**Background**

A hire company supplies glaziers on building sites. Every site already has a forklift or a telehandler, but neither can set a heavy pane to the millimetre. The company wants a forklift-mounted vacuum glass lifter that goes out to a different truck, crew and pane size each week.

**Goals**

- Carry 350 kg with the reach drawn in, and 200 kg at full reach or with the pane turned sideways.
- With up to 200 kg, hold an upright pane at least 800 mm ahead of the base, and raise its centre at least 2.2 m above the forks.
- Take a pane flat from above, hold it upright, and set it flat overhead.
- For final placing, move it 500 mm in reach and 500 mm in height, each in a straight line, and at least 80 mm sideways. Swing it 90° to one side and turn it right round in its own plane.
- Grip panes down to 0.7 x 1.0 m with every cup on the glass.
- Keep hold of the pane after any single vacuum failure.

**Constraints**

- Fits forks up to 140 x 60 mm at 640 mm centres, and stays on when they tip 10° down.
- Also fits a telehandler coupling that hooks under a 50 mm bar, 740 mm long, and locks in 32 mm holes 322 mm below it.
- Takes no power from the truck: 24 V batteries and about 1.3 kW of installed drives. Sets 30 panes a day, with about a minute of powered movement each, and recharges overnight from 230 V.
- At most 500 kg without a pane, and 1.5 m wide with the gripping frame level.
- Works outdoors in rain and dust.
- 40 a year. The maker builds lifting equipment. It has machining, sheet-metal, welding and paint shops, and regular suppliers of castings, forgings, mouldings, extrusions, plating, electronics and hydraulics.

---

## What the pane asks of the machine

350 kg weighs 3.43 kN. The head puts the glass 522 mm ahead of its tilt pin, and that pin is 816 mm from the boom's pivot with the reach drawn in. With the boom level the pane alone makes 3.43 x 1.34 = 4.6 kN m. At full reach 200 kg makes 1.96 x 1.84 = 3.6 kN m, so the drawn-in case sizes the boom. Its own weight adds an estimated 1.0 to 1.5 kN m.

## Choosing the layout

| Question | Chosen | Rejected, and why |
|---|---|---|
| Straight height travel | A 500 mm lift along an upright mast | Boom alone: rising 500 mm from level draws an 816 mm radius back by 170 mm |
| Which boom tube slides | The outer one | The inner one: drawn in, it is hidden, but the tilt cylinder needs an anchor 661 mm behind the tilt pin |
| 180° of tilt | A cylinder working a knee of two pairs of links | A cylinder pinned straight to the mast has no lever left at either end of 180° |
| Drives | One oil pump and four cylinders | Four electric screws, each with motor, gearing and brake; the boom's would need 45 to 48 kN |
| Grip | Six cups in two circuits | Four cups: a circuit of two holds the pane only along a line, about which it can tip |

The base is two fork pockets joined by a floor and cross tubes. A column carries the boom, and bolted side brackets carry the telehandler bar, so they come off for plain forks.

## A boom that keeps its tilt cylinder with it

The fixed tube is 50 x 90 x 8 and the sliding one 70 x 110 x 5, both S355. Ahead of its cheeks the fixed tube carries about 5.1 kN m on 37,500 mm³, or 136 MPa against 355. Fatigue at the cheeks' weld ends and the liners' screw holes still has to be worked out. Acetal liners above and below, and pads at the sides, leave 0.4 mm of play. They are milled or shimmed to each pair of tubes, because drawn tube varies more than that. At full reach 180 mm of overlap remains, which makes the liner forces high and the friction considerable; the acetal's pressure and creep there must be calculated before release.

## Force on each axis

| Axis | Needed | Given at 180 bar |
|---|---|---|
| Boom, lowest, pane upright | about 5.4 to 5.8 kN m | 50.9 kN x 0.121 m = 6.2 kN m |
| Telescope | 14 kN with friction (estimate, to be tested) | pushes 18.8 kN at 150 bar, its own limit; pulls 13.8 kN |
| Tilt, pane flat overhead | 350 kg at 0.52 m, plus the head: about 2.1 kN m | pulls 45 kN x 0.054 m = 2.4 kN m |
| Fine lift | 4.1 kN of weight; about 7.4 kN with the bushes' friction (estimate) | pushes 14.5 kN |

The relief valve opens at 240 bar. A load-holding valve on each cylinder is its brake. The fine lift's rod is 25 mm in a 32 mm bore, so that it doesn't buckle if the carriage is stalled at full stroke.

Side shift, swing and rotation are worked by hand. They are short setting moves and need no hoses of their own. A lever 450 mm long against a 60 mm crank shifts the pane, with an estimated 170 N. The swing is locked by a 16 mm plunger, 50 mm from its kingpin. With 200 kg swung aside and the head tipped down, the pane loads it with 1.96 x 0.297 / 0.05 = 11.6 kN, and the frame's own weight makes that 12.7. The rotation locks every 45°.

## Holding the glass when something fails

Each circuit has its own pump, check valve, tank, grip valve and gauge. It feeds the top and bottom cups of one bar and the middle cup of the other, a triangle round the pane's centre. With the pane hanging flat on one circuit, the single cup bears half the weight: 1.72 kN of its 3.4 kN rating. A dead grip valve joins cups to tank, so a power failure keeps the grip.

The spindle passes both circuits through the rotating hub. Each has its own pair of O-rings, and a vent lies between the circuits, so a leaking ring shows on its own gauge.

Bars are pegged every 50 mm along the beam and cups every 60 mm along the bars. The six cups close up to about 610 x 870 mm.

## Making forty a year

At this volume nearly everything comes from plate, tube and bar. Casting patterns for so many different lugs would serve few pieces each.

| Pieces | Material | Process, and what it asks |
|---|---|---|
| Base, column, booms, mast, carriage | S355 | Sawn tube and laser-cut plate, welded; pin bores reamed in line afterwards |
| Bumper, chain shelf and hanger, tray, tank brackets | S235 | Laser-cut and folded; one thickness, open bends |
| Beam, cup bars, sleeves | S355, zinc-plated | Sawn and drilled; the beam sleeve is broached; closed hollows need drain holes |
| Joint pins, guide rods | 42CrMo4 | Bright bar, ground and hard chromed |
| Sliders, swing block | S355 | Milled from block |
| Spindle; hub | 42CrMo4, nickel-plated; stainless 304 | Turned, drilled, finished in line |
| Manifold, vacuum and union blocks | Aluminium 6061 | Sawn bar, drilled and tapped |
| Liners, pads | Acetal | Milled to fit |
| Hood | ASA, 3 mm | Vacuum formed, with 3° of draft on its sides |

Bought: cylinders, power pack, valves, vacuum pumps, two 12 V 95 Ah batteries, charger, cups, bearings, bushes, drag chain, pendant.

## Hoses across three moving joints

Four oil and two vacuum hoses run through a drag chain beside the boom to a union block at its moving end, where they can be parted. Beyond it two oil hoses end at the tilt cylinder; the fine lift's two and the vacuum hoses cross the tilt joint in free loops. The chain's moving end is screwed through slots and tightened once liners and pads have placed the sliding tube, so the chain doesn't steer it.

## Assembly and service

The column is welded and reamed before it goes on the floor. Oil, electrics, vacuum and batteries follow while the base is open. Then come the nested boom, the tilt linkage, the mast with its carriage, the slider, the hub and the cup frame. The hood follows, with six screws; the pendant, coupling brackets and fork pins go on last. The gauges stand on the rear wall, so the hood lifts off without them. Liners, pads, bushes and the short links' sleeves can be renewed.

## Check against the brief

- **350 kg drawn in:** not yet shown with the boom lowest. The pane upright needs up to 5.8 kN m of the 6.2 that 180 bar gives, before the pins' friction. With the head leaning 45° forward and the fine lift up, the need reaches about 6.3 kN m, just more than the 6.2. The operator can lower the fine lift first, but the brief makes no such condition. The 210 bar allowed for 15 seconds gives 7.2 kN m, to be tested there; if it falls short, the lift cylinder needs a larger bore.
- **200 kg at full reach or sideways:** to be tested. If the full 14 kN falls on the telescope's pull, 180 bar is slightly short, and the pump gives 240 bar only for seconds. The pump's current limit therefore also allows 210 bar for 15 seconds, enough to draw the telescope in by 500 mm at 40 mm/s; it then pulls 16.1 kN. The motor's heating has to be checked.
- **Reach:** met, 922 mm ahead of the tow eyes with the boom level.
- **Height:** met, 2.48 m above the forks' top faces at full reach. Drawn in, with 350 kg, it is 2.02 m.
- **Flat, upright, overhead:** the positions are met, as the mast tilts from 110° forward to 70° back of square to the boom; overhead needs the boom at 20° or more. Bringing 350 kg back from overhead with the fine lift up takes about 2.1 of the 2.4 kN m, before the links' friction: to be tested.
- **Straight travels:** met, 500 and 500 mm; 100 mm sideways.
- **Swing and rotation:** met, 90° and endless. To swing, the fine lift must stand at least 150 mm up and the side shift in its middle or to the right. Shifted left, the frame can touch the tilt links. Nothing prevents that yet: an interlock must keep the swing's plunger in until both stand right, and hold both there while the head is swung.
- **Smallest pane:** met, 610 x 870 mm over the cups against 700 x 1,000.
- **Single vacuum failure:** missed. It is met for a pane hanging flat, but not for 350 kg upright. That depends on the rubber's friction on wet glass, still to be tested: at the usual 0.2 to 0.3, three cups hold 3 x 3.4 x 0.2 to 0.3 = 2.0 to 3.1 kN, so 350 kg would slip, and 200 kg, at 1.96 kN, isn't surely held either. Catches round the pane's edges must carry it, whichever edge is down, until it hangs just above its setting blocks or lies flat on the cups; how they suit every pane size has to be worked out.
- **Forks and coupling:** met; the openings are 150 x 70 mm, and the 50 mm bar is 740 mm long, with the 32 mm holes 322 mm below it.
- **Forks tipped 10°:** met standing still; jolts are to be tested. 750 kg pulls with 1.28 kN; on one 16 mm fork pin, at mid-span, that gives 133 MPa against 355. A 12 mm pin would bear 316 MPa, which leaves too little for a jolt. Only the pins' noses, outside the lugs, are turned down to 12 mm, for clips small enough to hang clear of the ground.
- **Power:** met, 1,200 + 2 x 36 = 1,272 W installed.
- **A day's work:** met by the sum. Half an hour at 60 A plus an estimated 2 A for eight hours takes 46 of 95 Ah; the charger gives 10 A, so about five hours and the slower last stage.
- **Mass:** about 400 kg estimated; to be weighed.
- **Width:** met, 1,308 mm.
- **Rain and dust:** to be tested. The hood is open round the column, so covers for the power terminals below have to be worked out.

The telescope has the least margin against buckling, which starts at an estimated 48 kN. Stalled at 240 bar it would push with 30 kN. That is thin for a cylinder that holds up a pane, so its push line has a relief valve of its own, set to 150 bar, which opens into the pull line. It pushes at most 18.8 kN, still more than the estimated 14, and buckling lies 2.5 times higher.

Still missing from the model that follows, and holding up its release: the edge catches, the swing's interlock and the power terminals' covers.

design.py (build123d, millimetres) builds the pieces and their assembly, and ends with product, the parts list, where each made piece names the folder of its shop programs. Its other words: bodies: what moves as one, the first standing still; joins: how the copies of a body hold; joints: a tree, each at 0 in the pose drawn; flexible: thin and springy; stops: copies that meet at the end of a range; loops: pins that close a linkage; springs: their two ends; cables: drawn only; order: each copy with the way it comes from, and how far; show: about six seconds of the product at work; stands: false if it is held, hung or bolted down; mounted: what a wall, door or bench holds; slings: cloth or cord fast to two bodies; carries: the load of its use; yearly: how many are made in a year; spec: the ratings, loads, sizes and flows of such a product; drives: what moves each axis; tools: tool points with their payload. Part 1 of 5:

FILE: design.py
"""350 TH: a vacuum glazing robot that rides on forks or on a telehandler's quick coupling."""
import math
from functools import cache

from build123d import *


# Sizes are in the robot's own frame: X forward from the pockets' rear ends, Y to its left, Z up from their underside.
# A wheel (x, y, r) is a circle that an outline runs round; a negative r is a hollow.

REACH_OUT = 30  # the telescope stands this far out
LEAN_BACK = 6  # of the mast

# Threads and fits
G18, G14, UNF34 = 9.73, 13.16, 19.05  # threads G1/8, G1/4 and 3/4-16 UNF
PITCH = {3: 0.5, 4: 0.7, 5: 0.8, 6: 1, 8: 1.25, 10: 1.5, 12: 1.75, 16: 1.5, 20: 1.5, 22: 1.5, 24: 2, 50: 1.5, G18: 0.907, G14: 1.337, UNF34: 1.588}
UNION_THREAD, SWITCH_THREAD = (12, 1.5), (12, 1)  # fine threads of the 6L hose unions and the spindle's elbows, and of the swing switch and the pendant's plug
CLEAR = {3: 3.4, 4: 4.5, 5: 5.5, 6: 6.6, 8: 9, 10: 11, 12: 13.5}
PIN_THREAD, CAP_THREAD, PORT_THREAD, OIL_THREAD = 17, 19, 9, 12  # depths of blind threads
PIN_PLAY = 0.05  # off each pin's diameter
PIN_FLOAT = 0.4  # a pin is this much longer than what it joins
WELD_GAP = 0.4  # on the diameter of a hole that a boss is welded into
LEAD_IN = 0.5
WELD_CHAMFER = 3  # takes a seam that is dressed flush
VENT = 6  # in each closed hollow of a weldment
WASHER_T, WASHER_LARGE, WASHER_SMALL = 6, 40, 28  # end washers of the pins
BUSH = {20: (23, 30, 1.5), 25: (28, 35, 1.5), 30: (34, 42, 2)}  # flanged composite bushes: seat, flange, wall
CLIP_GROOVE, CLIP_SLOT, CLIP_EDGE = 15.2, 1.1, 3  # DIN 471 16 x 1
EYE_BUSH_L, KEEPER, DIMPLE = 20, (6, 12), (6.5, 3)  # set screws keep the most loaded pins still, so that only the bushed eyes turn

# Base
POCKET_W, POCKET_H, POCKET_WALL, POCKET_R = 160, 80, 5, 10  # the opening is 150 x 70, for forks up to 140 x 60
FORK_CENTRES, POCKET_L, POCKET_MITRE = 640, 1070, 20
INSIDE = (FORK_CENTRES - POCKET_W) / 2  # from the middle to a pocket
OUTSIDE = INSIDE + POCKET_W
LUG_T, LUG_LAP, LUG_HALF, LUG_END = 8, 80, 28, 22  # heel lugs
FORK_PIN, FORK_NOSE, FORK_PIN_X, FORK_PIN_TIP, RING_R, RING_NECK, RING_TURN, CLIP_WIRE = 16, 12, -92, 216, 28, 24, 315, 2.5
FLOOR_T, FLOOR_Z, FLOOR_X = 6, 70, (50, 1038)
CROSS_W, CROSS_H, CROSS_WALL, CROSS_X = 80, 60, 5, (165, 350)
BELLY_X, BELLY_Z, BELLY_T = (800, 1015), 10, 4
BUMPER_X, BUMPER_Z, BUMPER_T, BUMPER_R = (1040, 1104), (12, 102), 8, 10
EYE_Y, EYE_T, EYE_OUT, EYE_HALF = 205, 10, 18, 30  # tow eyes
SKIRT_T, SKIRT_L, SKIRT_LAP = 6, 900, 28
GUSSET_X, GUSSET_T, GUSSET_TOP, GUSSET_TOE = (330, 600), 8, 108, 300
WALL_T, WALL_LIP = 5, 3  # rear wall
RAIL_X, RAIL_W, RAIL_H, RAIL_Y = (65, 565), 20, 40, 360
BRACKET_T, BRACKET_BOLTS = 20, (115, 315, 515)
BAR_AT, BAR_D, BAR_END = (20, 517), 50, 40  # the bar that a Manitou quick coupling hooks under
LOCK_AT, LOCK_D = (18, 195), 32  # takes the coupling's locking pin
BRACKET_WHEELS = (70, 88, 8), (580, 85, 5), (*BAR_AT, 60), (*LOCK_AT, 44)
BRACKET_WINDOW = (150, 150, 20), (400, 158, 12), (64, 458, 18), (57, 235, 20)
CAP_D, CAP_T = 75, 10
COLUMN_X, COLUMN_W, COLUMN_WALL, COLUMN_TOP, COLUMN_CAP_T = 165, 80, 5, 765, 5
CHEEK_T, CHEEK_FOOT, CHEEK_HEAD = 10, 480, 55
PIVOT, PIVOT_D = (225, 850), 30
LIFT_FOOT, RIB_T, RIB_END, RIB_TOP, RIB_EYE, RIB_KEEPER = (345, 102), 12, 438, 250, 24, 30
RIB_HOLLOWS = (384, 106, -15), (321, 138, -12)  # before and behind the eye; they clear its set screw and the lift cylinder's base
FORK_GAP = 50  # between the ribs, and between the boom's cheeks
OIL_HOSE, AIR_HOSE, LEAD_D = 10, 11, 4  # thermoplastic oil hose DN5, 340 bar, least bend radius 30; vacuum hose of 8 bore
HOSE_X, HOSE_Y, GROMMET_Z, GROMMET_T, GROMMET_RIM, GROMMET_SQUEEZE = (135, 110, 168), (68, 81, 94), 533, 12, 10, 0.5  # where the hoses leave the hood
HOSE_BRACKET_T, HOSE_BRACKET_RIM, LEAD_HOLES, PENDANT_SOCKET_AT, SOCKET_ARM = 10, 8, ((122, 68), (151, 94), (122, 81), (122, 94)), (103, -30), 14
HOSE_GUIDE, HOSE_GUIDE_RUN, HOSE_GUIDE_R, HOSE_GUIDE_BEND = (36, 4), (50, 40), 150, 25

# Hood, in its own frame: from the foot of its rear edge, tipped forward
HOOD_AT, HOOD_TIP, HOOD_GAP = (63, 135), 2.5, 1  # the gap to the rear wall
HOOD_WALL, HOOD_HALF, HOOD_DRAFT, HOOD_NOSE, NOSE_LEAN, NOSE_R, EDGE_R, BLEND_R = 3, 224, 3, 1032, 21, 40, 14, 10
HOOD_TOP = 75, 423, 1480  # x and z of the crown, radius
HOOD_CREASE = 150, 284, 1520
HOOD_FLANK = (250, 180), (168, 362), (60, 470)  # an arc across, at the crease's crown
FENDER, FENDER_R = (850, -20, 172), 12
GROOVE_FLOOR, GROOVE_START, GROOVE_HALF, GROOVE_R = (170, 340, 1380), (470, 12), (42, 70), 12
RECESS_AT, RECESS_W, RECESS_LEAN, RECESS_SIDE, RECESS_R = (132, -142, 298), 240, 4, 82, 10  # on the right side
SLOT_Y, SLOT_X, SLOT_HALF, SLOT_R = (-58, 105), (137, 382), 38, 8  # for column, hoses and lift cylinder
HOOD_SCREWS, HOOD_SCREW_Z, HOOD_HOLE = (90, 340, 650), 14, 8
HOOD_NOTCHES, NOTCH_Z = ((400, 20), (790, 50)), 3  # in the rim: place and width
PANEL_AT, PANEL_FRONT, PANEL_H, PANEL_T = (RECESS_AT[0], -126, 345), 95, 76, 5  # on the rear wall, so that the hood comes off alone
WINDOW_X, WINDOW_H, WINDOW_CUTTER, WINDOW_Y = (-62, 58), 60, 63, -124  # before the panel; the run of a disc cutter
BEZEL, KNOB_NECK, KNOB_PEG, KNOB_BARB = 5, 14, (7.9, 18), 0.4
GAUGE_X, GAUGE_D, ISOLATOR_AT, BUZZER_AT, BUTTON_D, INLET_AT, INLET_D = (58, -1), 50, (-56, -15), (-44, 15), 22, (-76, 14), 20

# Pendant and its holder
HOLDER_AT, HOLDER_SLOPE = (42, 765), 40
HOLDER_L, HOLDER_W, HOLDER_T, HOLDER_R, HOLDER_LIP = 215, 152, 2, 2, 32
HOLDER_TAB, HOLDER_DROP, HOLDER_SCREWS = (100, 170), 45, ((115, -30), (155, -30))
HOLDER_SIDE, HOLDER_INSET, HOLDER_RELIEF = 20, 16, 8  # lips that keep the pendant from sliding off sideways
PENDANT, MAGNET = (200, 125, 40), (63, 8)

# Under the hood
BATTERY, BATTERY_X, BATTERY_GAP, BATTERY_POST = (353, 175, 175), 626, 20, (150, 58)
STOP_W, STOP_H, STOP_L = 10, 20, 370
CLAMP_L, CLAMP_W, CLAMP_T, CLAMP_BOLT = 240, 160, 6, 105
CHARGER, CHARGER_FLANGE, CHARGER_SCREWS = (150, 110, 55), 3, (110, 128)
CHARGER_SINK = 0.5  # its screws' heads lie this deep in the clamp's underside, so that their tips point away from the batteries
PACK_AT, PACK_BLOCK, PACK_AXIS, PACK_PORT, PACK_SCREW = (265, 138), (50, 130, 130), 70, 25, 41
MOTOR_D, MOTOR_L, MOTOR_POSTS, OIL_TANK_D, OIL_TANK_L = 114, 155, ((-152, -22), (-152, 22)), 128, 145
CHOPPER_AT, CHOPPER, CHOPPER_BASE, CHOPPER_SCREWS, CHOPPER_PITCH = (250, -82), (120, 38, 40), (66, 6), (72, 52), 28  # sets the pump motor's speed
MANIFOLD_AT, MANIFOLD, VALVE_PITCH = (123, 190), (150, 60, 80), 36
CAVITY = (20.6, 2.5), (17.5, 18.1), (15.88, 32.4), (14.27, 46.6), (12.7, 56)  # four-way cartridge cavity, size 08, 3/4-16 UNF: diameters and depths
CAVITY_THREAD, CAVITY_LEAD, CAVITY_NOSE = 12, (0.5, 30), (9, 65)
PORT_A, PORT_P, PORT_B, PORT_T, OIL_WAY, GALLERY_D = 65.3, 51, 36.8, 18, 6, 6.5  # from the manifold's back
MANIFOLD_SCREWS, MANIFOLD_THREAD, GRIP_THREAD, SEALING_RING = ((-36, 18), (36, 18), (0, -18)), 14, 10, (10, 14, 1)
VALVE_L, HOSE_END_L, UNION_HEX, UNION_NIPPLE = 110, 50, 8, 8
BOX_AT, BOX, BOX_WALL, BOX_LID, BOX_SCREWS, LID_SCREWS = (-122, 170), (150, 200, 52), 3, 8, (60, 120), (136, 186)
BOARD, BOARD_T, BOARD_R, BOARD_HOLES, BOARD_UP = (126, 168), 2, 2, (116, 158), 10
CELL_AT = -39, 22.5  # the holder of the alarm's 9 V cell, on the board
CELL_SCREWS = [(CELL_AT[0] + x, CELL_AT[1] + y) for x, y in ((-7.3, -11.2), (19.6, -11.2), (6.2, 11.2))]
GLAND_PITCH, GLAND_UP, GLAND_L = 24, 30, 25
CONTACTOR_AT, CONTACTOR, FUSE_AT, FUSE, SWITCHGEAR_SCREWS = (-160, -25), (70, 44, 52), (0, 20), (90, 30, 20), 44
EARTH_AT, TAG_L, TAG_T, CHARGER_FUSE_L, BOARD_FUSE_L, RING_LUG_T = (-72, 376), 20, 1, 62, 40, 1.5
TANK_X, TANK_Z, TANK_D, TANK_WALL, TANK_L = 862, (52, 132), 76, 2, 300  # heights over the floor
TANK_END_T, TANK_PLATE_T, TANK_PLATE_W, TANK_PLATE_R, TANK_WINDOW, TANK_FOOT, TANK_SCREWS = 6, 4, 90, 4, 44, 46, (60, 33)
PUMP_X, PUMP_Y, PUMP_FEET, PUMP_FOOT_T, PUMP_PORT, MOUNT_H = 968, (40, -110), (52, 110), 3, (-10, 76), 15
BLOCK_X, BLOCK_Y, BLOCK, TANK_WAY, CUP_WAY, BLOCK_SCREW = 352, (-140, -185), (120, 36, 44), 10, 21, (53, -11)
GRIP_X, BLOCK_PORTS = 10, ((40, TANK_WAY), (-20, CUP_WAY), (-42, CUP_WAY))  # the pump's switch, the alarm's switch and the gauge
GRIP_D, GRIP_DEEP, GRIP_L, SWITCH_L, FILTER_L, CHECK_L, TAIL_L = 12, 40, 62, 48, 82, 48, 27
ELBOW_UP, ELBOW_OUT, UNION_NUT = 12, 25, (14, 14)

# Boom, from the pivot
BOOM_RANGE = -22, 65
ROOT_W, ROOT_H, ROOT_WALL, ROOT_R, ROOT_X, ROOT_MITRE = 50, 90, 8, 12, (-40, 798), 30
ROOT_CHEEK_T, ROOT_HEEL, ROOT_CAP_T, PIVOT_BOSS = 12, (145, -156, 50), 4, 48
LIFT_PIN, LIFT_PIN_D, LIFT_EYE, LIFT_KEEPER, TELESCOPE_PIN, SMALL_PIN_D = (195, -160), 25, 28, -45, (40, 81), 20
LINER_L, LINER_FLANK, LINER_CHAMFER, LINER_FRONT = 630, 15, 4, (820, 770)  # on top, and underneath
LINER_T = 4.8  # back and flanks are milled to each pair of tubes, between 4 and 6, for 0.4 of play; worn liners are renewed
SHIM_T, PAD_T, PAD_H, PAD_HOLE = 0.8, 4, 58, 6.5  # flat shims of up to 2 behind the side pads are chosen for 0.4 of play, and again as the pads wear
SPIGOT_D, SPIGOT_H, SPIGOT_PLAY = 16, 4.8, 0.2  # three on each pad reach into the slide tube's wall, 2.8 deep with the thickest shim
LINER_HOLES, LINER_SLOTS, LINER_HOLE, LINER_GROWTH, LINER_SINK = (-20, -50, -80), (-210, -340, -470, -600), 6, 6, 0.7  # from its front
SHELF_X, SHELF_ARM, SHELF_Y, SHELF_DROP, SHELF_T, SHELF_R = (25, 90), 58, 66, 35, 5, 5
STRIP_Y, STRIP_H, STRIP_T, STRIP_EDGE, STRIP_DROP = (50, 188), 26, 3, 8, 24  # screwed behind the shelf's flange
CHAIN_Y, CHAIN_W, CHAIN_H, CHAIN_Z, CHAIN_DROP, CHAIN_PITCH, CHAIN_LEAF = 150, 76, 36, 35, 120, 39, 1.6
CHAIN_RUNS, CHAIN_END, CHAIN_FLOOR, CHAIN_SCREWS = (12, 4, 7), 50, 8, 40  # links in the upper run, the bend and the lower run

# Sliding boom, from the tilt pin
TILT_PIN, TILT_PIN_D, TILT_RANGE = (816, -26), 25, (-110, 70)  # from the pivot, retracted
SLIDE_W, SLIDE_H, SLIDE_WALL, SLIDE_R, SLIDE_X, NOSE_MITRE, NOSE_CAP_T = 70, 110, 5, 10, (-676, 23), 15, 4
SLIDE_MID = -TILT_PIN[1]
NOSE_T, TILT_BOSS, LINK_BOSS = 10, 40, 34
TAIL_T, TAIL_H, TAIL_ROW, TAIL_PITCH, TAIL_EDGE = 6, 64, 24, 44, 10
DRAIN_X = -32  # in the slide tube behind the tilt boss, and in the root tube behind the pivot boss
LINK_PIN, MAST_PIN, CLEVIS = (-114, 107), (94, -60), (-661, -68)
CURVED_L, CURVED_BOW, CURVED_W, CURVED_Y, SHORT_L, LINK_T = 240, 40, 50, 60, 164, 15
KNEE_D, KNEE_EYE, LINK_EYE = 30, 24, 21
CLEVIS_T, CLEVIS_L, CLEVIS_EYE, CLEVIS_KEEPER, CLEVIS_TOP, CLEVIS_TAIL = 12, 160, 21, -50, -14, (-55, -40)
TRAY_X, TRAY_Y, TRAY_Z, TRAY_T, TRAY_R, TRAY_LIP = (-790, -225), (62, 196), 84, 2, 2, 20
TRAY_FLANGE, TRAY_DROP, TRAY_SCREWS, TRAY_SCREW_Z = -510, 44, (-480, -370, -260), 50
CHAIN_TAIL = SHELF_X[0] + (CHAIN_RUNS[0] - CHAIN_RUNS[2]) * CHAIN_PITCH  # its moving end, from the pivot
HANGER_X, HANGER_L, HANGER_TOP = CHAIN_TAIL - TILT_PIN[0] - REACH_OUT, 110, -15  # the bracket of that end
HANGER_SET = 25  # its flange starts this far forward, clear of the clevis pin
HANGER_FLOAT = 3  # slots let that end be set this far to either side, in line with the fixed end, once the liners and pads have placed the tube
UNION_BLOCK, UNION_AT, UNION_PITCH, UNION_DROP, UNION_SCREWS, UNION_SCREW_DEEP = (25, 150, 50), (-562, 125), 25, 38, (72, 100), 13
CROSSING = -480, -58, -160  # the clip that holds the vacuum hoses where they cross under the tilt cylinder, behind the shift lever's sweep
STRAP_W, STRAP_T, STRAP_SEAM, STRAP_KNEE, STRAP_END = 25, 6, (-15, 25), -50, 15  # carries that clip on the tube's right side

# Cylinders: bore, rod, outside, stroke, closed length, pins, eye widths and bushes at base and rod, neck, thickness of the base, end of its flats, length of the stop tube, place of the load-holding valve, the height of its pad, its side and the feed pipe's, side and place of the stroke sensor's plug
# A stop tube sets the piston's rear guide ring back from the head: at full stroke the lift's rod is guided over 120, and the tilt's over 84
# The fine lift's rod is sized not to buckle when the carriage is stalled at full stroke and relief pressure; it runs inside the sword
LIFT = dict(bore=60, rod=30, outside=68, stroke=340, closed=525, pins=(25, 25), eyes=(49, 49), bushed=(True, True), neck=26, base=8, flats=0, stop=56, valve=260, pad=0, side=-90, pipe=-45, sensor=(90, 60))
TELESCOPE = dict(bore=40, rod=25, outside=48, stroke=500, closed=662, pins=(20, 25), eyes=(49, 30), bushed=(False, False), neck=28, base=12, flats=0, stop=0, valve=160, pad=0, side=-70, pipe=45, sensor=(0, 40))
TILT = dict(bore=63, rod=28, outside=73, stroke=282, closed=410, pins=(25, 30), eyes=(69, 115), bushed=(True, False), neck=12, base=8, flats=26, stop=20, valve=325, pad=0, side=-135, pipe=115, sensor=(-90, 350))
FINE = dict(bore=32, rod=25, outside=40, stroke=500, closed=635, pins=(16, 16), eyes=(20, 43), bushed=(False, False), neck=24, base=12, flats=0, stop=0, valve=500, pad=5, side=0, pipe=35, sensor=(0, 575))  # the pipe passes 3.5 inside the sword's rib, and under the valve's unions
PISTON_L, CYLINDER_HEAD, PIPE_START, HOLD_VALVE, HOLD_PORT, SENSOR_PLUG = 22, 42, 12, (55, 54, 24), 15, (12, 14)
WORKING_BAR, RELIEF_BAR = 180, 240
PUSH_BAR = 150  # the telescope's push line has a relief valve of its own, which keeps the rod well below buckling

# Mast, from the tilt pin
MAST_X, MAST_Z, MAST_HALF, MAST_T = (70, 130), (-175, 481), 82, 10
FOOT_T, FOOT_BACK, FOOT_NOTCH, TOP_T, TOP_NOTCH = 15, 80, (96, 36), 12, (86, 32)
ROD_X, ROD_Y, ROD_D, ROD_SEAT = 106, 52.5, 30, 5
FINE_FOOT, ANCHOR_D, ANCHOR_T, ANCHOR_GAP = (110, -135), 16, 8, 21
ANCHOR_WAY = 18  # in the mast's sides, for the reamer and the anchor pin
STUB_HEAD, STUB_SET = (34, 3), 0.5  # a stub ends this far inside its sleeve, so that the end washer clamps the sleeve
P_CLIP_SCREW = 79, 215  # of the upper of two clips that hold the fine lift's hoses
CLIP_TAB, CLIP_TAB_AT, CLIP_LEAN = (68, 40, 6), (130, 130), 30  # the lower clip stands off on a tab, at this Y and Z, and leans outward, so that the loop bows away from the linkage
OIL_CLIP, AIR_CLIP = 2 * OIL_HOSE, 2 * AIR_HOSE  # each clip takes two hoses and a lead
P_CLIP_W, P_CLIP_T, P_CLIP_RUBBER, P_CLIP_NECK, P_CLIP_END = 15, 1, 1.8, 9, 7.5  # the neck runs from the bore to the screw, and the end beyond it

# Carriage and head, from the tilt pin in X and from the hub in Z
HUB_Z = 20  # over the tilt pin, at the fine lift's lowest
PLATE_X, PLATE_HALF, PLATE_TOP, SWORD_HALF, TONGUE_HALF = 133, 98, 116, 30, 18
PLATE_T, CARRIAGE_CHEEK_T = 15, 10
GUIDE_BLOCK, GUIDE_Z, SWORD_RIB, SWORD_RIB_T, SWORD_RIB_FLARE = (50, 45, 120), -175, (100, -135), 8, 200
GUIDE_CHAMFER = 8  # clears the sliding boom with the head tilted right down
SWORD_PIN = FINE_FOOT[0], FINE_FOOT[1] + FINE["closed"] - HUB_Z
SHIFT, SHIFT_X, SHIFT_Z, SHIFT_LOBE, WAIST = 50, 167, 93, 20, (159, 66, 6)
SHIFT_D = 25
SLIDER_X, SLIDER_H, SLIDER_HALF, SLIDER_HOLLOW, KINGPIN, KING_LUG = (149, 186), 40, 36.5, 8.2, (225, -50), 17
NIPPLE_ALONG, NIPPLE_THREAD, GREASE_WAY = 0.8, 8, 42  # along the slider's slanted front
LOCK_R, LOCK_SEAT, SWITCH_Y = 50, 40, -20  # the plunger bears 12.7 kN with 200 kg swung aside and tilted down; its body ends flush under the slider
LOCK_Y = KINGPIN[1] + LOCK_R
LOCK_PLAY, SWING_LUG_T, SWING_LUG_R = 0.5, 15, 15
BACK_T, BACK_W, BACK_TOP, WEB_T, WEB_TOP = 15, 70, -18, 12, -24
TAB_X, TAB_T, TAB_HALF, TAB_FOOT, TAB_SLOT, T_NUT, T_NUT_PLAY = 182, 8, 25, 15, 10, (15, 6, 9.7), 0.5  # DIN 508 M8 x 10: length, height of head and of neck, the neck's width
LEVER_Z, LEVER_ARM, LEVER_T, LEVER_HUB, LEVER_RISE, LEVER_SCREWS = -186, 60, 8, 24, 10, (38, 66)
LEVER_L, LEVER_W, GRIP_LENGTH = 450, 25, 250  # long enough to shift 350 kg with 170 N
GRIP_STRETCH = 1, 0.4  # the grip's hollow is this much under the lever
SWING_T, SWING_Y, SWING_H, SWING_SHOULDER, SWING_RANGE = 40, (-82, 45), 142.5, (18, 45), 90
SADDLE_R, SADDLE_W, SADDLE_RUN_OUT = 19, 30, 10  # the vacuum hoses lie round the swing block's edge here; 30 mm stay free for them all through the swing
DISC_D, DISC_T, INDEX_R, INDEX_PIN, INDEX_STEPS, INDEX_ANGLE, EAR_T = 180, 10, 72, 16, 8, 225, 15
FLANGE_D, FLANGE_T, FLANGE_PCD, SPINDLE_D, CHANNEL_AT, CROSSING_LEAN = 100, 12, 74, 40, 9, 25
BEARING_D, BEARING_T, BEARING_CUP = 68, 19, 14.5  # 32008
CUP_SEAT, CONE_SEAT = BEARING_D - 0.03, SPINDLE_D - 0.02  # N7 in the hub that turns, g6 on the spindle that stands
HUB_D, HUB_L, HUB_GAP, HUB_CAP, CAP_PILOT = 80, 116, 1, (70, 8), 5
HUB_SHIM, SHIM_BOUGHT = 1.2, 2  # the bearings add up to 0.4 to this gap and the turned lengths 0.3 either way, so the shim is peeled down to it
LAND_D, LIP_SEAL_T = 55, 8  # shaft seals 55 x 68 x 8 keep the bearings' grease in and the weather out
HUB_RELIEF, HUB_RING, HUB_LEAD = (61, 4), (3, 6.5), (0.7, 20)  # behind each bearing; round each vacuum way; at each edge that an O-ring passes
SEAL_AT, SEAL_BORE, SEAL_CORD, SEAL_SLOT, SWIVEL_PLAY = (6, 21.5), 35, 3, 3.8, 0.2  # O-rings 35 x 3, each side of the hub's middle
HUB_VENT = 3  # between the two circuits, so that a leaking ring shows on its own circuit's gauge
PLUNGER_D, PLUNGER_THREAD, PLUNGER_TRAVEL = 24, 32, 16
DISC_X = KINGPIN[0] + SWING_T / 2
FLANGE_X = DISC_X + DISC_T + FLANGE_T  # its front
HUB_X = FLANGE_X + HUB_GAP + HUB_L / 2
CAP_X = HUB_X + HUB_L / 2 + HUB_GAP

# Cup frame
BEAM_X, BEAM_W, BEAM_WALL, BEAM_HALF = 327, 50, 4, 650  # precision tube, EN 10305-5
SLEEVE_W, SLEEVE_WALL, SLEEVE_L, CUP_BAR_Y = 60, 5, 130, 555
SLEEVE_BORE = 50.4  # broached close to the beam, so that its walls carry the pane's overturning torque
BAR_STEP, BAR_STEPS, CUP_STEP, BAR_HOLE, DOG_POINT = 50, 8, 60, 6, (5.5, 4)  # the knobs' points go into holes in the beam's underside and the bars' sides
BAR_PEG = 45  # the bar's knob hangs under its sleeve, this far outboard of the bar, so that nothing stands behind the beam when the head is swung
BEAM_VENT, BEAM_VENT_AT, BEAM_STOP_AT, ARM_SCREWS = 8, 55, 630, ((110, 12), (110, -12))
CUP_BAR_W, CUP_BAR_WALL, CUP_BAR_L = 35, 3, 1100
CUFF_W, CUFF_L, CUP_Z = 42, 50, (480, 60, -480)
GUIDE_D, GUIDE_L, GUIDE_NOSE = 32, 60, (23.5, 50)
STEM_D, STEM_HEAD, STEM_THREAD, STEM_RELIEF, CUP_GIVE = 20, (27, 14), 15, (13.6, 3), 25
SPRING_D, SPRING_WIRE, SPRING_COILS, SPRING_FREE = 28, 2, 6, 95
SPRING_L = GUIDE_NOSE[1] + CUP_GIVE
CUP_D, CUP_DEEP, CUP_RIBS = 270, 42, 8
KNOB = {8: (40, 26, 14, 9, 16), 12: (63, 42, 20, 13, 20)}  # star knobs by their thread: diameter, height, hub, insert, stud
WELD_NUT = {8: (14, 6.5), 12: (19, 10)}  # DIN 929: across flats, height
COUPLING_D, COUPLING_AT, COUPLING_OUT = 16, 12, 62  # self-closing, at each cup: a cup that the pane doesn't cover is uncoupled

UP, DOWN = (Align.CENTER, Align.CENTER, Align.MIN), (Align.CENTER, Align.CENTER, Align.MAX)
CUT = Mode.SUBTRACT


def sin(angle):
    return math.sin(math.radians(angle))


def cos(angle):
    return math.cos(math.radians(angle))


def tan(angle):
    return math.tan(math.radians(angle))


def grid(width, height):
    """The four corners of a rectangle about the origin."""
    return [(u * width / 2, v * height / 2) for u in (1, -1) for v in (1, -1)]


def belt(*wheels):
    """The face inside a belt laid anticlockwise round wheels (x, y, r)."""
    runs = []
    for (x, y, r), (u, v, s) in zip(wheels, wheels[1:] + wheels[:1]):
        out = math.degrees(math.atan2(v - y, u - x) - math.acos((r - s) / math.hypot(u - x, v - y)))
        runs.append((Vector(x + r * cos(out), y + r * sin(out)), Vector(u + s * cos(out), v + s * sin(out))))
    edges = []
    for (a, b), (c, _) in zip(runs, runs[1:] + runs[:1]):
        edges.append(Edge.make_line(a, b))
        if (c - b).length > 0.001:
            edges.append(Edge.make_tangent_arc(b, b - a, c))
    return Face(Wire(edges))


def rounded(*corners):
    """The face inside corners (x, y, radius), given anticlockwise."""
    wheels = []
    for before, (x, y, r), after in zip(corners[-1:] + corners[:-1], corners, corners[1:] + corners[:1]):
        a, b = ((Vector(*p[:2]) - Vector(x, y)).normalized() for p in (before, after))
        centre = Vector(x, y) + (a + b) * (r / abs(a.cross(b).Z))
        wheels.append((centre.X, centre.Y, math.copysign(r, b.cross(a).Z)))
    return belt(*wheels)


def both_ways(*corners):
    """Corners (x, y, radius) up the right side of an outline, and their mirror images down the left."""
    return *corners, *((-x, y, r) for x, y, r in reversed(corners))


def upright(y):
    """Stands a plate in the XZ plane, from y toward -Y."""
    return Pos(0, y, 0) * Rot(90, 0, 0)


def facing(x):
    """Stands a plate in the YZ plane, from x forward."""
    return Plane.YZ.offset(x).location


def aimed(point, z, x=None):
    return Plane(point, x_dir=x, z_dir=z).location


def core(thread):
    """The tapping drill."""
    return round(thread - PITCH[thread], 1)


def drilled(d, depth):
    """A drilled hole, down from z = 0, with its point."""
    point = Solid.make_cone(d / 2, 0, d / 2 / tan(70), Plane((0, 0, -depth), z_dir=(0, 0, -1)))
    return Solid.make_cylinder(d / 2, depth, Plane((0, 0, 0), z_dir=(0, 0, -1))) + point


def tapped(d, depth):
    """A blind thread, down from z = 0, drilled three pitches deeper."""
    return Solid.make_cylinder(d / 2, depth, Plane((0, 0, 0), z_dir=(0, 0, -1))) + drilled(core(d), depth + math.ceil(3 * PITCH[d]))


def box_tube(w, h, wall, r, start, end):
    """Hollow section along X."""
    with BuildPart() as tube:
        with BuildSketch(Plane.YZ.offset(start)):
            RectangleRounded(w, h, r)
            RectangleRounded(w - 2 * wall, h - 2 * wall, r - wall, mode=CUT)
        extrude(amount=end - start)
    return tube.part


def plate(outline, thickness, holes=()):
    """A flat piece on z = 0, with holes (x, y, d)."""
    with BuildPart() as flat:
        with BuildSketch():
            add(outline)
            for x, y, d in holes:
                with Locations((x, y)):
                    Circle(d / 2, mode=CUT)
        extrude(amount=thickness)
    return flat.part


def keeper_way(centre, angle, r, thickness):
    """On a plate's edge, r from a pin, with z outward."""
    return aimed((centre[0] + r * cos(angle), centre[1] + r * sin(angle), thickness / 2), (cos(angle), sin(angle), 0))


def keeper_plate(outline, thickness, holes, way, r):
    """A plate with a set screw's thread from its edge into a pin's bore."""
    with BuildPart() as lug:
        add(plate(outline, thickness, holes))
        with Locations(way):
            Cylinder(KEEPER[0] / 2, 2 * r, mode=CUT)
    return lug.part


def folded(points, thickness, radius):
    """The section of bent sheet whose outside runs anticlockwise through points, with square bends."""
    ways = [(Vector(*b) - Vector(*a)).normalized() for a, b in zip(points, points[1:])]
    inward = [Vector(-w.Y, w.X) * thickness for w in ways]
    shifts = [inward[0], *(a + b for a, b in zip(inward, inward[1:])), inward[-1]]
    bent = [0 < k < len(points) - 1 for k in range(len(points))]
    outside = [(x, y, (radius + thickness) * b) for (x, y), b in zip(points, bent)]
    inside = [(x + s.X, y + s.Y, radius * b) for (x, y), s, b in zip(points, shifts, bent)]
    return rounded(*outside, *reversed(inside))


def lead_in(part, d):
    """The mouths of the bores, or the ends of the shafts, of that diameter."""
    return [e for e in part.edges().filter_by(GeomType.CIRCLE) if abs(e.radius - d / 2) < 0.001]


# Base


def make_fork_pocket():
    with BuildPart() as pocket:
        add(box_tube(POCKET_W, POCKET_H, POCKET_WALL, POCKET_R, 0, POCKET_L + POCKET_W))
        split(bisect_by=Plane((POCKET_L, 0, 0), z_dir=(cos(POCKET_MITRE), sin(POCKET_MITRE), 0)), keep=Keep.BOTTOM)
    return pocket.part


def make_heel_lug():
    outline = belt((LUG_LAP - 3, 3 - LUG_HALF, 3), (LUG_LAP - 3, LUG_HALF - 3, 3), (0, LUG_HALF - 3, 3), (FORK_PIN_X, 0, LUG_END), (0, 3 - LUG_HALF, 3))
    return plate(outline, LUG_T, [(FORK_PIN_X, 0, FORK_PIN + 0.5)])


RING_BEND = round(math.degrees(math.acos(RING_NECK / (RING_NECK + RING_R))))  # brings the ring into line with the shank
FORK_PIN_L = OUTSIDE + LUG_T - FORK_PIN_TIP
FORK_CLIP = INSIDE - LUG_T - FORK_PIN_TIP - CLIP_WIRE  # from the tip


def make_fork_pin():
    """Goes through the heel lugs behind a fork's heel."""
    with BuildPart() as pin:
        with BuildLine() as path:
            shank = Line((0, 0), (FORK_PIN_L, 0))
            neck = JernArc(shank @ 1, shank % 1, RING_NECK, RING_BEND)
            JernArc(neck @ 1, neck % 1, RING_R, -RING_TURN)
        with BuildSketch(Plane.YZ):
            Circle(FORK_PIN / 2)
        sweep(path=path.line)
        with BuildSketch():  # a thinner nose, up to the lug, for a clip that hangs clear of the ground
            r, end = FORK_NOSE / 2, FORK_CLIP + CLIP_WIRE
            Polygon((-1, r), (end, r), (end + FORK_PIN - r, FORK_PIN), (-1, FORK_PIN), align=None)
        revolve(axis=Axis.X, mode=CUT)
        chamfer(pin.edges().group_by(Axis.X)[0], LEAD_IN)
        with Locations((FORK_CLIP, 0, 0)):
            Cylinder(CLIP_WIRE / 2 + 0.25, 2 * FORK_PIN, rotation=(90, 0, 0), mode=CUT)
    return pin.part


BATTERY_BOLTS = [(BATTERY_X + side * CLAMP_BOLT, 0) for side in (1, -1)]
PACK_SCREWS = [(PACK_AT[0], PACK_AT[1] + side * PACK_SCREW) for side in (1, -1)]
CHOPPER_FEET = [(CHOPPER_AT[0] + x, CHOPPER_AT[1] + y) for x, y in grid(*CHOPPER_SCREWS)]
BLOCK_SCREWS = [(BLOCK_X + side * BLOCK_SCREW[0], y + side * BLOCK_SCREW[1]) for y in BLOCK_Y for side in (1, -1)]
TANK_FEET = [(TANK_X + x, y) for x, y in grid(TANK_SCREWS[0], TANK_L + 2 * TANK_SCREWS[1])]
PUMP_MOUNTS = [(PUMP_X + u, y + v) for y in PUMP_Y for u, v in grid(*PUMP_FEET)]


def make_floor():
    rear, front = FLOOR_X
    notch, narrow = LUG_LAP + 2, INSIDE - LUG_T - 1  # round the inner heel lugs
    outline = rounded((rear, -narrow, 0), (notch, -narrow, 3), (notch, -INSIDE, 0), (front, -INSIDE, 0), (front, INSIDE, 0), (notch, INSIDE, 0), (notch, narrow, 3), (rear, narrow, 0))
    holes = [(*p, d) for points, d in ((BATTERY_BOLTS, CLEAR[8]), (PACK_SCREWS, CLEAR[10]), ([*BLOCK_SCREWS, *TANK_FEET, *CHOPPER_FEET], 6), (PUMP_MOUNTS, 4)) for p in points]
    return plate(outline, FLOOR_T, holes)


def make_cross_tube():
    with BuildPart() as tube:
        add(box_tube(CROSS_W, CROSS_H, CROSS_WALL, 2 * CROSS_WALL, -INSIDE, INSIDE))
        Cylinder(VENT / 2, CROSS_H, align=DOWN, mode=CUT)
    return tube.part


def make_belly_plate():
    return plate(Face(Wire.make_rect(BELLY_X[1] - BELLY_X[0], 2 * INSIDE)), BELLY_T)


BUMPER_LEG, BUMPER_H = BUMPER_X[1] - BUMPER_X[0], BUMPER_Z[1] - BUMPER_Z[0]


def make_bumper():
    with BuildPart() as bumper:
        with BuildSketch(Plane.YZ):
            add(folded([(-INSIDE, BUMPER_LEG), (-INSIDE, 0), (INSIDE, 0), (INSIDE, BUMPER_LEG)], BUMPER_T, BUMPER_R))
        extrude(amount=BUMPER_H)
    return bumper.part


def make_tow_eye():
    return plate(belt((0, -EYE_HALF, 0), (EYE_OUT, 0, EYE_OUT), (0, EYE_HALF, 0)), EYE_T, [(EYE_OUT, 0, EYE_OUT - 2)])


def floor_line(x):
    """The floor's height in the hood's frame."""
    return (FLOOR_Z - HOOD_AT[1]) / cos(HOOD_TIP) + x * tan(HOOD_TIP)


def make_skirt():
    rear, front = (floor_line(x) / cos(HOOD_DRAFT) + SKIRT_T * tan(HOOD_DRAFT) for x in (0, SKIRT_L))  # it leans with the hood's side
    outline = rounded((0, rear, 0), (SKIRT_L, front, 0), (SKIRT_L, SKIRT_LAP, 15), (0, SKIRT_LAP, 0))
    return plate(outline, SKIRT_T, [(x, HOOD_SCREW_Z, 6) for x in HOOD_SCREWS])


def skirt_face(x, z):
    """From the middle to the skirt's outside."""
    return HOOD_HALF - HOOD_WALL - ((z - HOOD_AT[1]) * cos(HOOD_TIP) + (x - HOOD_AT[0]) * sin(HOOD_TIP)) * tan(HOOD_DRAFT)


def make_gusset():
    out, high = GUSSET_TOE - HOOD_HALF, GUSSET_TOP - POCKET_H
    return plate(rounded((0, 0, 0), (out, 0, 0), (out, 5, 0), (10, high, 0), (-high * tan(HOOD_DRAFT), high, 0)), GUSSET_T)


def at_wall(place, offsets):
    return [(place[0] + u, place[1] + v) for u, v in offsets]


WALL_M8 = at_wall(MANIFOLD_AT, MANIFOLD_SCREWS)
SWITCHGEAR_PAIR = (SWITCHGEAR_SCREWS / 2, 0), (-SWITCHGEAR_SCREWS / 2, 0)
WALL_M5 = at_wall(BOX_AT, grid(*BOX_SCREWS)) + at_wall(CONTACTOR_AT, SWITCHGEAR_PAIR) + at_wall(FUSE_AT, SWITCHGEAR_PAIR)


def make_rear_wall():
    foot, top = floor_line(0), HOOD_TOP[1] + 1
    drop = HOOD_CREASE[0] ** 2 / (2 * HOOD_CREASE[2]) - WALL_LIP  # of the hood's flank, from its crown to here
    with BuildPart() as wall:
        with BuildSketch() as outline:
            with BuildLine():
                flank = ThreePointArc(*((y + WALL_LIP, z - drop) for y, z in HOOD_FLANK))
                Polyline(flank @ 0, (flank @ 0) + (0, -300), (0, (flank @ 0).Y - 300), (0, (flank @ 1).Y), flank @ 1)
            make_face()
            mirror(about=Plane.YZ)
            with Locations((0, foot)):
                Trapezoid(2 * (HOOD_HALF + WALL_LIP - foot * tan(HOOD_DRAFT)), top - foot, 90 - HOOD_DRAFT, align=(Align.CENTER, Align.MIN), mode=Mode.INTERSECT)
            fillet([v for v in outline.vertices() if v.Y > 0], EDGE_R + WALL_LIP)
            for points, d in ((WALL_M8, CLEAR[8]), (WALL_M5, CLEAR[5]), ([EARTH_AT], 6)):
                with Locations(*points):
                    Circle(d / 2, mode=CUT)
        extrude(amount=WALL_T)
    return wall.part


def make_bracket_rail():
    with BuildPart() as rail:
        with Locations((RAIL_X[0], 0, 0)):
            Box(RAIL_X[1] - RAIL_X[0], RAIL_H, RAIL_W, align=(Align.MIN, Align.CENTER, Align.CENTER))
        with Locations(*[(x, 0, 0) for x in BRACKET_BOLTS]):
            Hole(12 / 2)
    return rail.part


BOLT_Z = POCKET_H + RAIL_H / 2


def make_coupling_bracket():
    holes = [(*BAR_AT, BAR_END + 0.5), (*LOCK_AT, LOCK_D), *((x, BOLT_Z, CLEAR[12]) for x in BRACKET_BOLTS)]
    return plate(belt(*BRACKET_WHEELS) - rounded(*BRACKET_WINDOW), BRACKET_T, holes)


BRACKET_Y = RAIL_Y + RAIL_W / 2  # its inside


def make_coupling_bar():
    half = BRACKET_Y + BRACKET_T - 0.5  # the caps bear on the brackets
    with BuildPart() as bar:
        Cylinder(BAR_END / 2, 2 * half)
        chamfer(lead_in(bar.part, BAR_END), 1)
        Cylinder(BAR_D / 2, 2 * BRACKET_Y)
        with Locations(Pos(0, 0, half), Pos(0, 0, -half) * Rot(180, 0, 0)):
            add(tapped(10, CAP_THREAD), mode=CUT)
    return bar.part


def end_washer(d, thickness, screw):
    """Countersunk for ISO 10642."""
    with BuildPart() as washer:
        Cylinder(d / 2, thickness, align=UP)
        chamfer(washer.edges().sort_by(Axis.Z)[-1], 1)
        with Locations((0, 0, thickness)):
            CounterSinkHole(CLEAR[screw] / 2, 1.12 * screw, counter_sink_angle=90)
    return washer.part


def make_coupling_cap():
    return end_washer(CAP_D, CAP_T, 10)


def make_column():
    with BuildPart() as column:
        add(box_tube(COLUMN_W, COLUMN_W, COLUMN_WALL, 2 * COLUMN_WALL, 0, COLUMN_TOP - FLOOR_Z))
        with Locations((25, 0, 0)):
            Cylinder(VENT / 2, COLUMN_W, align=UP, mode=CUT)
    return column.part


def make_column_cap():
    half = COLUMN_W / 2 - 2
    return plate(rounded(*both_ways((half, -half, 8), (half, half, 8))), COLUMN_CAP_T)


HOLDER_HOLES = [(HOLDER_AT[0] + u * cos(HOLDER_SLOPE) - v * sin(HOLDER_SLOPE), HOLDER_AT[1] + u * sin(HOLDER_SLOPE) + v * cos(HOLDER_SLOPE)) for u, v in HOLDER_SCREWS]


def make_column_cheek():
    rear, front = COLUMN_X - COLUMN_W / 2 - 5, COLUMN_X + COLUMN_W / 2 + 5
    outline = belt((rear + 5, CHEEK_FOOT + 5, 5), (front - 5, CHEEK_FOOT + 5, 5), (front + 30, PIVOT[1] - 92, -30), (*PIVOT, CHEEK_HEAD), (rear + 30, PIVOT[1] - 15, 30))
    return plate(outline, CHEEK_T, [(*PIVOT, PIVOT_D), *((*p, 6) for p in HOLDER_HOLES)])


RIB_WAY = keeper_way(LIFT_FOOT, RIB_KEEPER, RIB_EYE, RIB_T)


def make_column_rib():
    rear = COLUMN_X + COLUMN_W / 2
    outline = belt((rear, FLOOR_Z, 0), (RIB_END, FLOOR_Z, 0), (RIB_END - 5, FLOOR_Z + 12, 5), RIB_HOLLOWS[0], (*LIFT_FOOT, RIB_EYE), RIB_HOLLOWS[1], (rear + 15, RIB_TOP - 5, 5), (rear, RIB_TOP, 0))
    return keeper_plate(outline, RIB_T, [(*LIFT_FOOT, LIFT_PIN_D)], RIB_WAY, RIB_EYE)


HOSE_HOLES = [*((x, y, OIL_HOSE) for x in HOSE_X[:2] for y in HOSE_Y), *((HOSE_X[2], y, AIR_HOSE) for y in HOSE_Y[1:]), *((*p, LEAD_D) for p in LEAD_HOLES)]


def round_hoses(rim):
    rear, front, inner, outer = min(HOSE_X) - rim, max(HOSE_X) + rim, HOSE_Y[0] - rim, HOSE_Y[-1] + rim
    r = rim - OIL_HOSE / 2
    return rounded((rear, inner, r), (front, inner, r), (front, outer, r), (rear, outer, r))


def make_hose_bracket():
    """A frame round the grommet, and an arm behind the column for the pendant's socket."""
    rim, (x, y) = GROMMET_RIM + HOSE_BRACKET_RIM, PENDANT_SOCKET_AT
    rear, front, inner, outer, r = x - SOCKET_ARM, max(HOSE_X) + rim, HOSE_Y[0] - rim, HOSE_Y[-1] + rim, rim - OIL_HOSE / 2
    outline = rounded((rear, y - SOCKET_ARM, 10), (x + SOCKET_ARM, y - SOCKET_ARM, 10), (x + SOCKET_ARM, inner, 2), (front, inner, 2), (front, outer, r), (rear, outer, r))
    return plate(outline - round_hoses(GROMMET_RIM), HOSE_BRACKET_T, [(x, y, 16)])

def make_hose_guide():
    """Stands on the hose bracket, and leads the hoses out toward the chain."""
    with BuildPart() as guide:
        with BuildLine(Plane.YZ) as path:
            Line((0, 0), (0, HOSE_GUIDE_RUN[0]))
            JernArc((0, HOSE_GUIDE_RUN[0]), (0, 1), HOSE_GUIDE_R, -HOSE_GUIDE_BEND)
            PolarLine((HOSE_GUIDE_R * (1 - cos(HOSE_GUIDE_BEND)), HOSE_GUIDE_RUN[0] + HOSE_GUIDE_R * sin(HOSE_GUIDE_BEND)), HOSE_GUIDE_RUN[1], 90 - HOSE_GUIDE_BEND)
        with BuildSketch():
            Rectangle(*HOSE_GUIDE)
        sweep(path=path.line)
    return guide.part


def make_hose_grommet():
    # Grips the hoses, so that the boom doesn't pull at their fittings; the fitter slits it to each hole
    return plate(round_hoses(GROMMET_RIM + GROMMET_SQUEEZE), GROMMET_T, HOSE_HOLES)


def make_pendant_holder():
    t, bend, gap = HOLDER_T, HOLDER_T + HOLDER_R, HOLDER_RELIEF
    with BuildPart() as holder:
        with BuildSketch(Plane.XZ.offset(HOLDER_INSET + bend + t)):  # the bed, with a lip at its low end
            add(folded([(0, HOLDER_LIP), (0, 0), (HOLDER_L, 0)], t, HOLDER_R))
        extrude(amount=HOLDER_W - HOLDER_INSET - 2 * (bend + t))
        with BuildSketch(Plane.YZ.offset(gap)):  # the outer lip
            add(folded([(-HOLDER_W, HOLDER_SIDE), (-HOLDER_W, 0), (-HOLDER_W / 2, 0)], t, HOLDER_R))
        extrude(amount=HOLDER_L - gap)
        with BuildSketch(Plane.YZ.offset(gap)):  # the inner lip
            add(folded([(-HOLDER_W / 2, 0), (-HOLDER_INSET, 0), (-HOLDER_INSET, HOLDER_SIDE)], t, HOLDER_R))
        extrude(amount=HOLDER_TAB[0] - 2 * gap)
        with BuildSketch(Plane.YZ.offset(HOLDER_TAB[0])):  # the tab that the column's cheek carries
            add(folded([(0, -HOLDER_DROP), (0, t), (-HOLDER_W / 2, t)], t, HOLDER_R))
        extrude(amount=HOLDER_TAB[1] - HOLDER_TAB[0])
        with BuildSketch(Plane.XZ):
            with Locations(*HOLDER_SCREWS):
                Circle(CLEAR[6] / 2)
        extrude(amount=t, mode=CUT)
    return holder.part


# Hood


def creases(part, where):
    """The sharp edges whose middles pass the test."""
    found = []
    for edge in part.edges():
        p, faces = edge @ 0.5, [f for f in part.faces() if edge in f.edges()]
        if len(faces) == 2 and where(p) and faces[0].normal_at(p).dot(faces[1].normal_at(p)) < 0.995:
            found.append(edge)
    return found


def hood_sides(half, past):
    with BuildPart() as slab:
        with BuildSketch(Plane.YZ.offset(-past)):
            with Locations((0, -past)):
                Trapezoid(2 * (half + past * tan(HOOD_DRAFT)), 600, 90 - HOOD_DRAFT, align=(Align.CENTER, Align.MIN))
        extrude(amount=1200)
    return slab.part


RECESS = Plane(RECESS_AT, x_dir=(1, 0, 0), z_dir=(0, -cos(RECESS_LEAN), sin(RECESS_LEAN)))  # its wall
PANEL_HOLES = [*((x, 0, GAUGE_D) for x in GAUGE_X), (*ISOLATOR_AT, BUTTON_D), (*BUZZER_AT, BUTTON_D)]


@cache
def hood_skin(inset, past):
    """The hood as a solid, set in by inset; it runs past its rim and its open rear."""

    def shown(p):
        return p.X > 1 - past and p.Z > 1 - past

    with BuildPart() as fenders:
        with BuildSketch(Plane.XZ):
            with Locations(FENDER[:2]):
                Circle(FENDER[2] - inset)
        extrude(amount=300, both=True)
        add(hood_sides(HOOD_HALF - 0.5 - inset, past), mode=Mode.INTERSECT)
        fillet(creases(fenders.part, shown), FENDER_R - inset)
    with BuildPart() as groove:
        (x, z, r), (start, lean), (low, high) = GROOVE_FLOOR, GROOVE_START, GROOVE_HALF
        with BuildSketch(Plane.XZ):
            Polygon((start - inset - 520 * tan(lean), 520), (start - inset, 0), (1060, 0), (1060, 520), align=None)
            with Locations((x, z - r)):
                Circle(r - inset, mode=CUT)
        extrude(amount=100, both=True)
        with BuildSketch(Plane.YZ):
            Polygon((-low - inset, 0), (low + inset, 0), (high + inset, 540), (-high - inset, 540), align=None)
        extrude(amount=1200, mode=Mode.INTERSECT)
        fillet(creases(groove.part, lambda p: p.X < 1050 and p.Z < 500), GROOVE_R + inset)
    with BuildPart() as recess:
        with BuildSketch(Plane.XZ):
            with Locations((RECESS_AT[0], RECESS_AT[2] - inset)):
                Trapezoid(RECESS_W + 2 * inset * tan(RECESS_SIDE / 2), 160, RECESS_SIDE, rotation=180, align=(Align.CENTER, Align.MAX))
        extrude(amount=320)
        split(bisect_by=RECESS.offset(-inset))
        fillet(creases(recess.part, lambda p: p.Y > -300 and p.Z < 440), RECESS_R + inset)
    with BuildSketch(Plane.YZ.offset(HOOD_CREASE[0])) as section:
        with BuildLine():
            left, right = ThreePointArc(*HOOD_FLANK), ThreePointArc(*((-y, z) for y, z in HOOD_FLANK))
            Polyline(left @ 0, (left @ 0) + (0, -580), (right @ 0) + (0, -580), right @ 0)
            Line(left @ 1, right @ 1)
        make_face()
        if inset:
            offset(amount=-inset, kind=Kind.INTERSECTION)
    with BuildPart() as skin:
        sweep_axis = Axis((HOOD_CREASE[0], 0, HOOD_CREASE[1] - HOOD_CREASE[2]), (0, 1, 0))
        revolve(section.sketch.rotate(sweep_axis, -12), sweep_axis, 54)
        add(hood_sides(HOOD_HALF - inset, past), mode=Mode.INTERSECT)
        with BuildSketch(Plane.XZ) as side:
            with Locations((HOOD_TOP[0], HOOD_TOP[1] - HOOD_TOP[2])):
                Circle(HOOD_TOP[2] - inset)
            nose = HOOD_NOSE - inset / cos(NOSE_LEAN)
            Polygon((-past, -past), (nose + past * tan(NOSE_LEAN), -past), (nose - 500 * tan(NOSE_LEAN), 500), (-past, 500), align=None, mode=Mode.INTERSECT)
            fillet([v for v in side.vertices() if v.X > 900 and v.Y > 0], NOSE_R - inset)
        extrude(amount=300, both=True, mode=Mode.INTERSECT)
        fillet(creases(skin.part, shown), EDGE_R - inset)
        for hollow in (groove, recess):
            add(hollow.part, mode=CUT)
            fillet(creases(skin.part, shown), BLEND_R - inset)
        add(fenders.part)
    return skin.part


def hood_slot():
    (right, left), (step, end), half, r = SLOT_Y, SLOT_X, SLOT_HALF, SLOT_R
    return rounded((-20, right, 0), (step, right, r), (step, -half, r), (end, -half, r), (end, half, r), (step, half, r), (step, left, r), (-20, left, 0))


HOOD_SIDES = [Pos(0, side * (HOOD_HALF - HOOD_WALL), 0) * Rot(side * HOOD_DRAFT, 0, 0) for side in (1, -1)]  # inside, at the rim


def on_hood_sides(places, z):
    return [wall * aimed((x, side * HOOD_WALL, z), (0, side, 0)) for wall, side in zip(HOOD_SIDES, (1, -1)) for x in places]


HOOD_FIXINGS = on_hood_sides(HOOD_SCREWS, HOOD_SCREW_Z)


def make_hood():
    with BuildPart() as hood:
        add(hood_skin(0, 20))
        add(hood_skin(HOOD_WALL, 25), mode=CUT)
        with Locations((HOOD_GAP, 0, 0)):
            Box(1200, 600, 600, align=(Align.MIN, Align.CENTER, Align.MIN), mode=Mode.INTERSECT)
        with BuildSketch(Plane.XY.offset(HOOD_TOP[1] + 1)):
            add(hood_slot())
        extrude(amount=-45, mode=CUT)
        with Locations(*HOOD_FIXINGS):  # wide, for the plastic's growth
            Cylinder(HOOD_HOLE / 2, 4 * HOOD_WALL, mode=CUT)
        for x, d in HOOD_NOTCHES:
            with Locations(*on_hood_sides([x], NOTCH_Z)):
                Cylinder(d / 2, 4 * HOOD_WALL, mode=CUT)
        with BuildSketch(Plane.XY.offset(PANEL_AT[2])):
            with Locations((PANEL_AT[0] + sum(WINDOW_X) / 2, WINDOW_Y)):
                SlotCenterToCenter(WINDOW_X[1] - WINDOW_X[0], WINDOW_CUTTER)
        extrude(amount=WINDOW_H / 2, both=True, mode=CUT)
    return hood.part


def make_gauge_panel():
    """Stands forward from the rear wall."""
    rear, half = -PANEL_AT[0], PANEL_H / 2
    outline = rounded((rear, -half, 0), (PANEL_FRONT, -half, 10), (PANEL_FRONT, half, 10), (rear, half, 0))
    return plate(outline, PANEL_T, [*((x, y, d + 0.5) for x, y, d in PANEL_HOLES), (*INLET_AT, INLET_D)])


# Under the hood


def make_battery_stop():
    with BuildPart() as stop:
        Box(STOP_W, STOP_L, STOP_H)
    return stop.part


CHARGER_HOLES = [aimed((*p, 0), (0, 0, -1)) for p in grid(*CHARGER_SCREWS)]
CHARGER_HEAD = 2 * (1.12 * 5 + CHARGER_SINK)


def make_battery_clamp():
    outline = rounded(*both_ways((CLAMP_L / 2, -CLAMP_W / 2, 10), (CLAMP_L / 2, CLAMP_W / 2, 10)))
    with BuildPart() as clamp:
        add(plate(outline, CLAMP_T, [(CLAMP_BOLT, 0, CLEAR[8]), (-CLAMP_BOLT, 0, CLEAR[8])]))
        with Locations(*CHARGER_HOLES):
            CounterSinkHole(CLEAR[5] / 2, CHARGER_HEAD / 2, counter_sink_angle=90)
    return clamp.part


VALVE_X = [(k - 1.5) * VALVE_PITCH for k in range(4)]  # telescope, tilt, fine lift, boom
WORK_PORTS = [aimed((x, MANIFOLD[1] / 2, z), (0, 1, 0)) for x in VALVE_X for z in (PORT_A, PORT_B)]
PUMP_PORTS = [aimed((x, -MANIFOLD[1] / 2, z), (0, -1, 0)) for x, z in ((0, PORT_P), (-VALVE_PITCH, PORT_T))]
GALLERIES = [aimed((side * MANIFOLD[0] / 2, 0, z), (side, 0, 0)) for side in (1, -1) for z in (PORT_P, PORT_T)]
CAVITY_LANDS = [(d, above, depth) for (_, above), (d, depth) in zip(CAVITY[1:], CAVITY[2:])]  # a seal of the valve lies in each


def make_manifold():
    """Pressure and tank galleries cross four stepped cavities; each cavity has two work ports. A seal passes only holes in a wider step."""
    lead, angle = CAVITY_LEAD
    with BuildPart() as block:
        Box(*MANIFOLD, align=UP)
        with Locations(*[(x, 0, MANIFOLD[2]) for x in VALVE_X]):
            for d, depth in (*CAVITY, (UNF34, CAVITY_THREAD)):
                Cylinder(d / 2, depth, align=DOWN, mode=CUT)
            for d, top, _ in CAVITY_LANDS:
                with Locations((0, 0, -top)):
                    Cone(d / 2, d / 2 + lead, lead / tan(angle), align=DOWN, mode=CUT)
            add(drilled(*CAVITY_NOSE), mode=CUT)
        with Locations(*GALLERIES):
            add(tapped(G18, PORT_THREAD), mode=CUT)
            add(drilled(GALLERY_D, MANIFOLD[0] / 2 + 0.5), mode=CUT)
        with Locations(*WORK_PORTS, *PUMP_PORTS):
            add(tapped(G14, OIL_THREAD), mode=CUT)
            add(drilled(OIL_WAY, MANIFOLD[1] / 2 - 2), mode=CUT)
        with Locations(*[aimed((x, y, 0), (0, 0, -1)) for x, y in MANIFOLD_SCREWS]):
            add(tapped(8, MANIFOLD_THREAD), mode=CUT)
    return block.part


BLOCK_ENDS = [aimed((side * BLOCK[0] / 2, 0, z), (side, 0, 0), (0, 0, 1)) for side, z in ((1, TANK_WAY), (-1, CUP_WAY))]


BLOCK_WAYS = [BLOCK[0] / 2 - side * GRIP_X for side in (1, -1)]  # from each end to the valve


def make_vacuum_block():
    """The tank's way, with the pump's switch, meets the grip valve below the cups' way, with the alarm's switch and the gauge."""
    height = BLOCK[2]
    with BuildPart() as block:
        Box(*BLOCK, align=UP)
        for end, length in zip(BLOCK_ENDS, BLOCK_WAYS):
            with Locations(end):
                add(tapped(G18, PORT_THREAD), mode=CUT)
                add(drilled(OIL_WAY, length), mode=CUT)
        with Locations((GRIP_X, 0, height)):
            add(tapped(16, GRIP_THREAD), mode=CUT)
            add(drilled(GRIP_D, GRIP_DEEP), mode=CUT)
        for x, z in BLOCK_PORTS:
            with Locations((x, 0, height)):
                add(tapped(G18, PORT_THREAD), mode=CUT)
                add(drilled(OIL_WAY, height - z), mode=CUT)
        with Locations(*[(side * BLOCK_SCREW[0], side * BLOCK_SCREW[1], height) for side in (1, -1)]):
            Hole(CLEAR[6] / 2)
    return block.part


TANK_TUBE_L = TANK_L - 2 * TANK_END_T


def make_vacuum_tank():
    with BuildPart() as tank:
        Cylinder(TANK_D / 2, TANK_TUBE_L)
        Hole(TANK_D / 2 - TANK_WALL)
    return tank.part


def make_tank_end():
    """Leaves half the tube's wall for a corner weld."""
    with BuildPart() as end:
        Cylinder((TANK_D - TANK_WALL) / 2, TANK_END_T, align=UP)
        Hole(G18 / 2)
    return end.part


def make_tank_bracket():
    """Carries both tanks by their ends, and stands on a foot; its inside is z = 0."""
    t, half = TANK_PLATE_T, TANK_PLATE_W / 2
    with BuildPart() as bracket:
        with BuildSketch(Plane.YZ):
            add(folded([(0, TANK_FOOT), (0, 0), (TANK_Z[1], 0)], t, TANK_PLATE_R))
        extrude(amount=half, both=True)
        with Locations((0, TANK_Z[1], 0)):
            Cylinder(half, t, align=UP)
        with Locations(*[(0, z, 0) for z in TANK_Z]):
            Hole(TANK_WINDOW / 2)
        with Locations(*[aimed((side * TANK_SCREWS[0] / 2, 0, TANK_SCREWS[1]), (0, 1, 0)) for side in (1, -1)]):
            Hole(CLEAR[6] / 2)
    return bracket.part


def make_control_board():
    outline = rounded(*both_ways((BOARD[0] / 2, -BOARD[1] / 2, BOARD_R), (BOARD[0] / 2, BOARD[1] / 2, BOARD_R)))
    return plate(outline, BOARD_T, [(*p, d) for points, d in ((grid(*BOARD_HOLES), 3.2), (CELL_SCREWS, 2.3)) for p in points])


# Pins: each is held by an end washer and a countersunk screw at both ends; the anchor pin has circlips, and the lift cylinder's foot pin only its keepers

ROOT_SPAN = FORK_GAP + 2 * ROOT_CHEEK_T
CLEVIS_SPAN = SLIDE_W + 2 * CLEVIS_T
COLUMN_SPAN = COLUMN_W + 2 * CHEEK_T
LINK_SPAN = 2 * (CURVED_Y + LINK_T)
MAST_SPAN = 2 * (MAST_HALF + MAST_T)
SHORT_Y = MAST_SPAN / 2 + BUSH[KNEE_D][2] + 0.25  # the short link's inside
KNEE_SPAN = 2 * (SHORT_Y + LINK_T)
KING_SPAN = 2 * SHIFT_Z + SLIDER_H
ANCHOR_SPAN = ANCHOR_GAP + 2 * ANCHOR_T
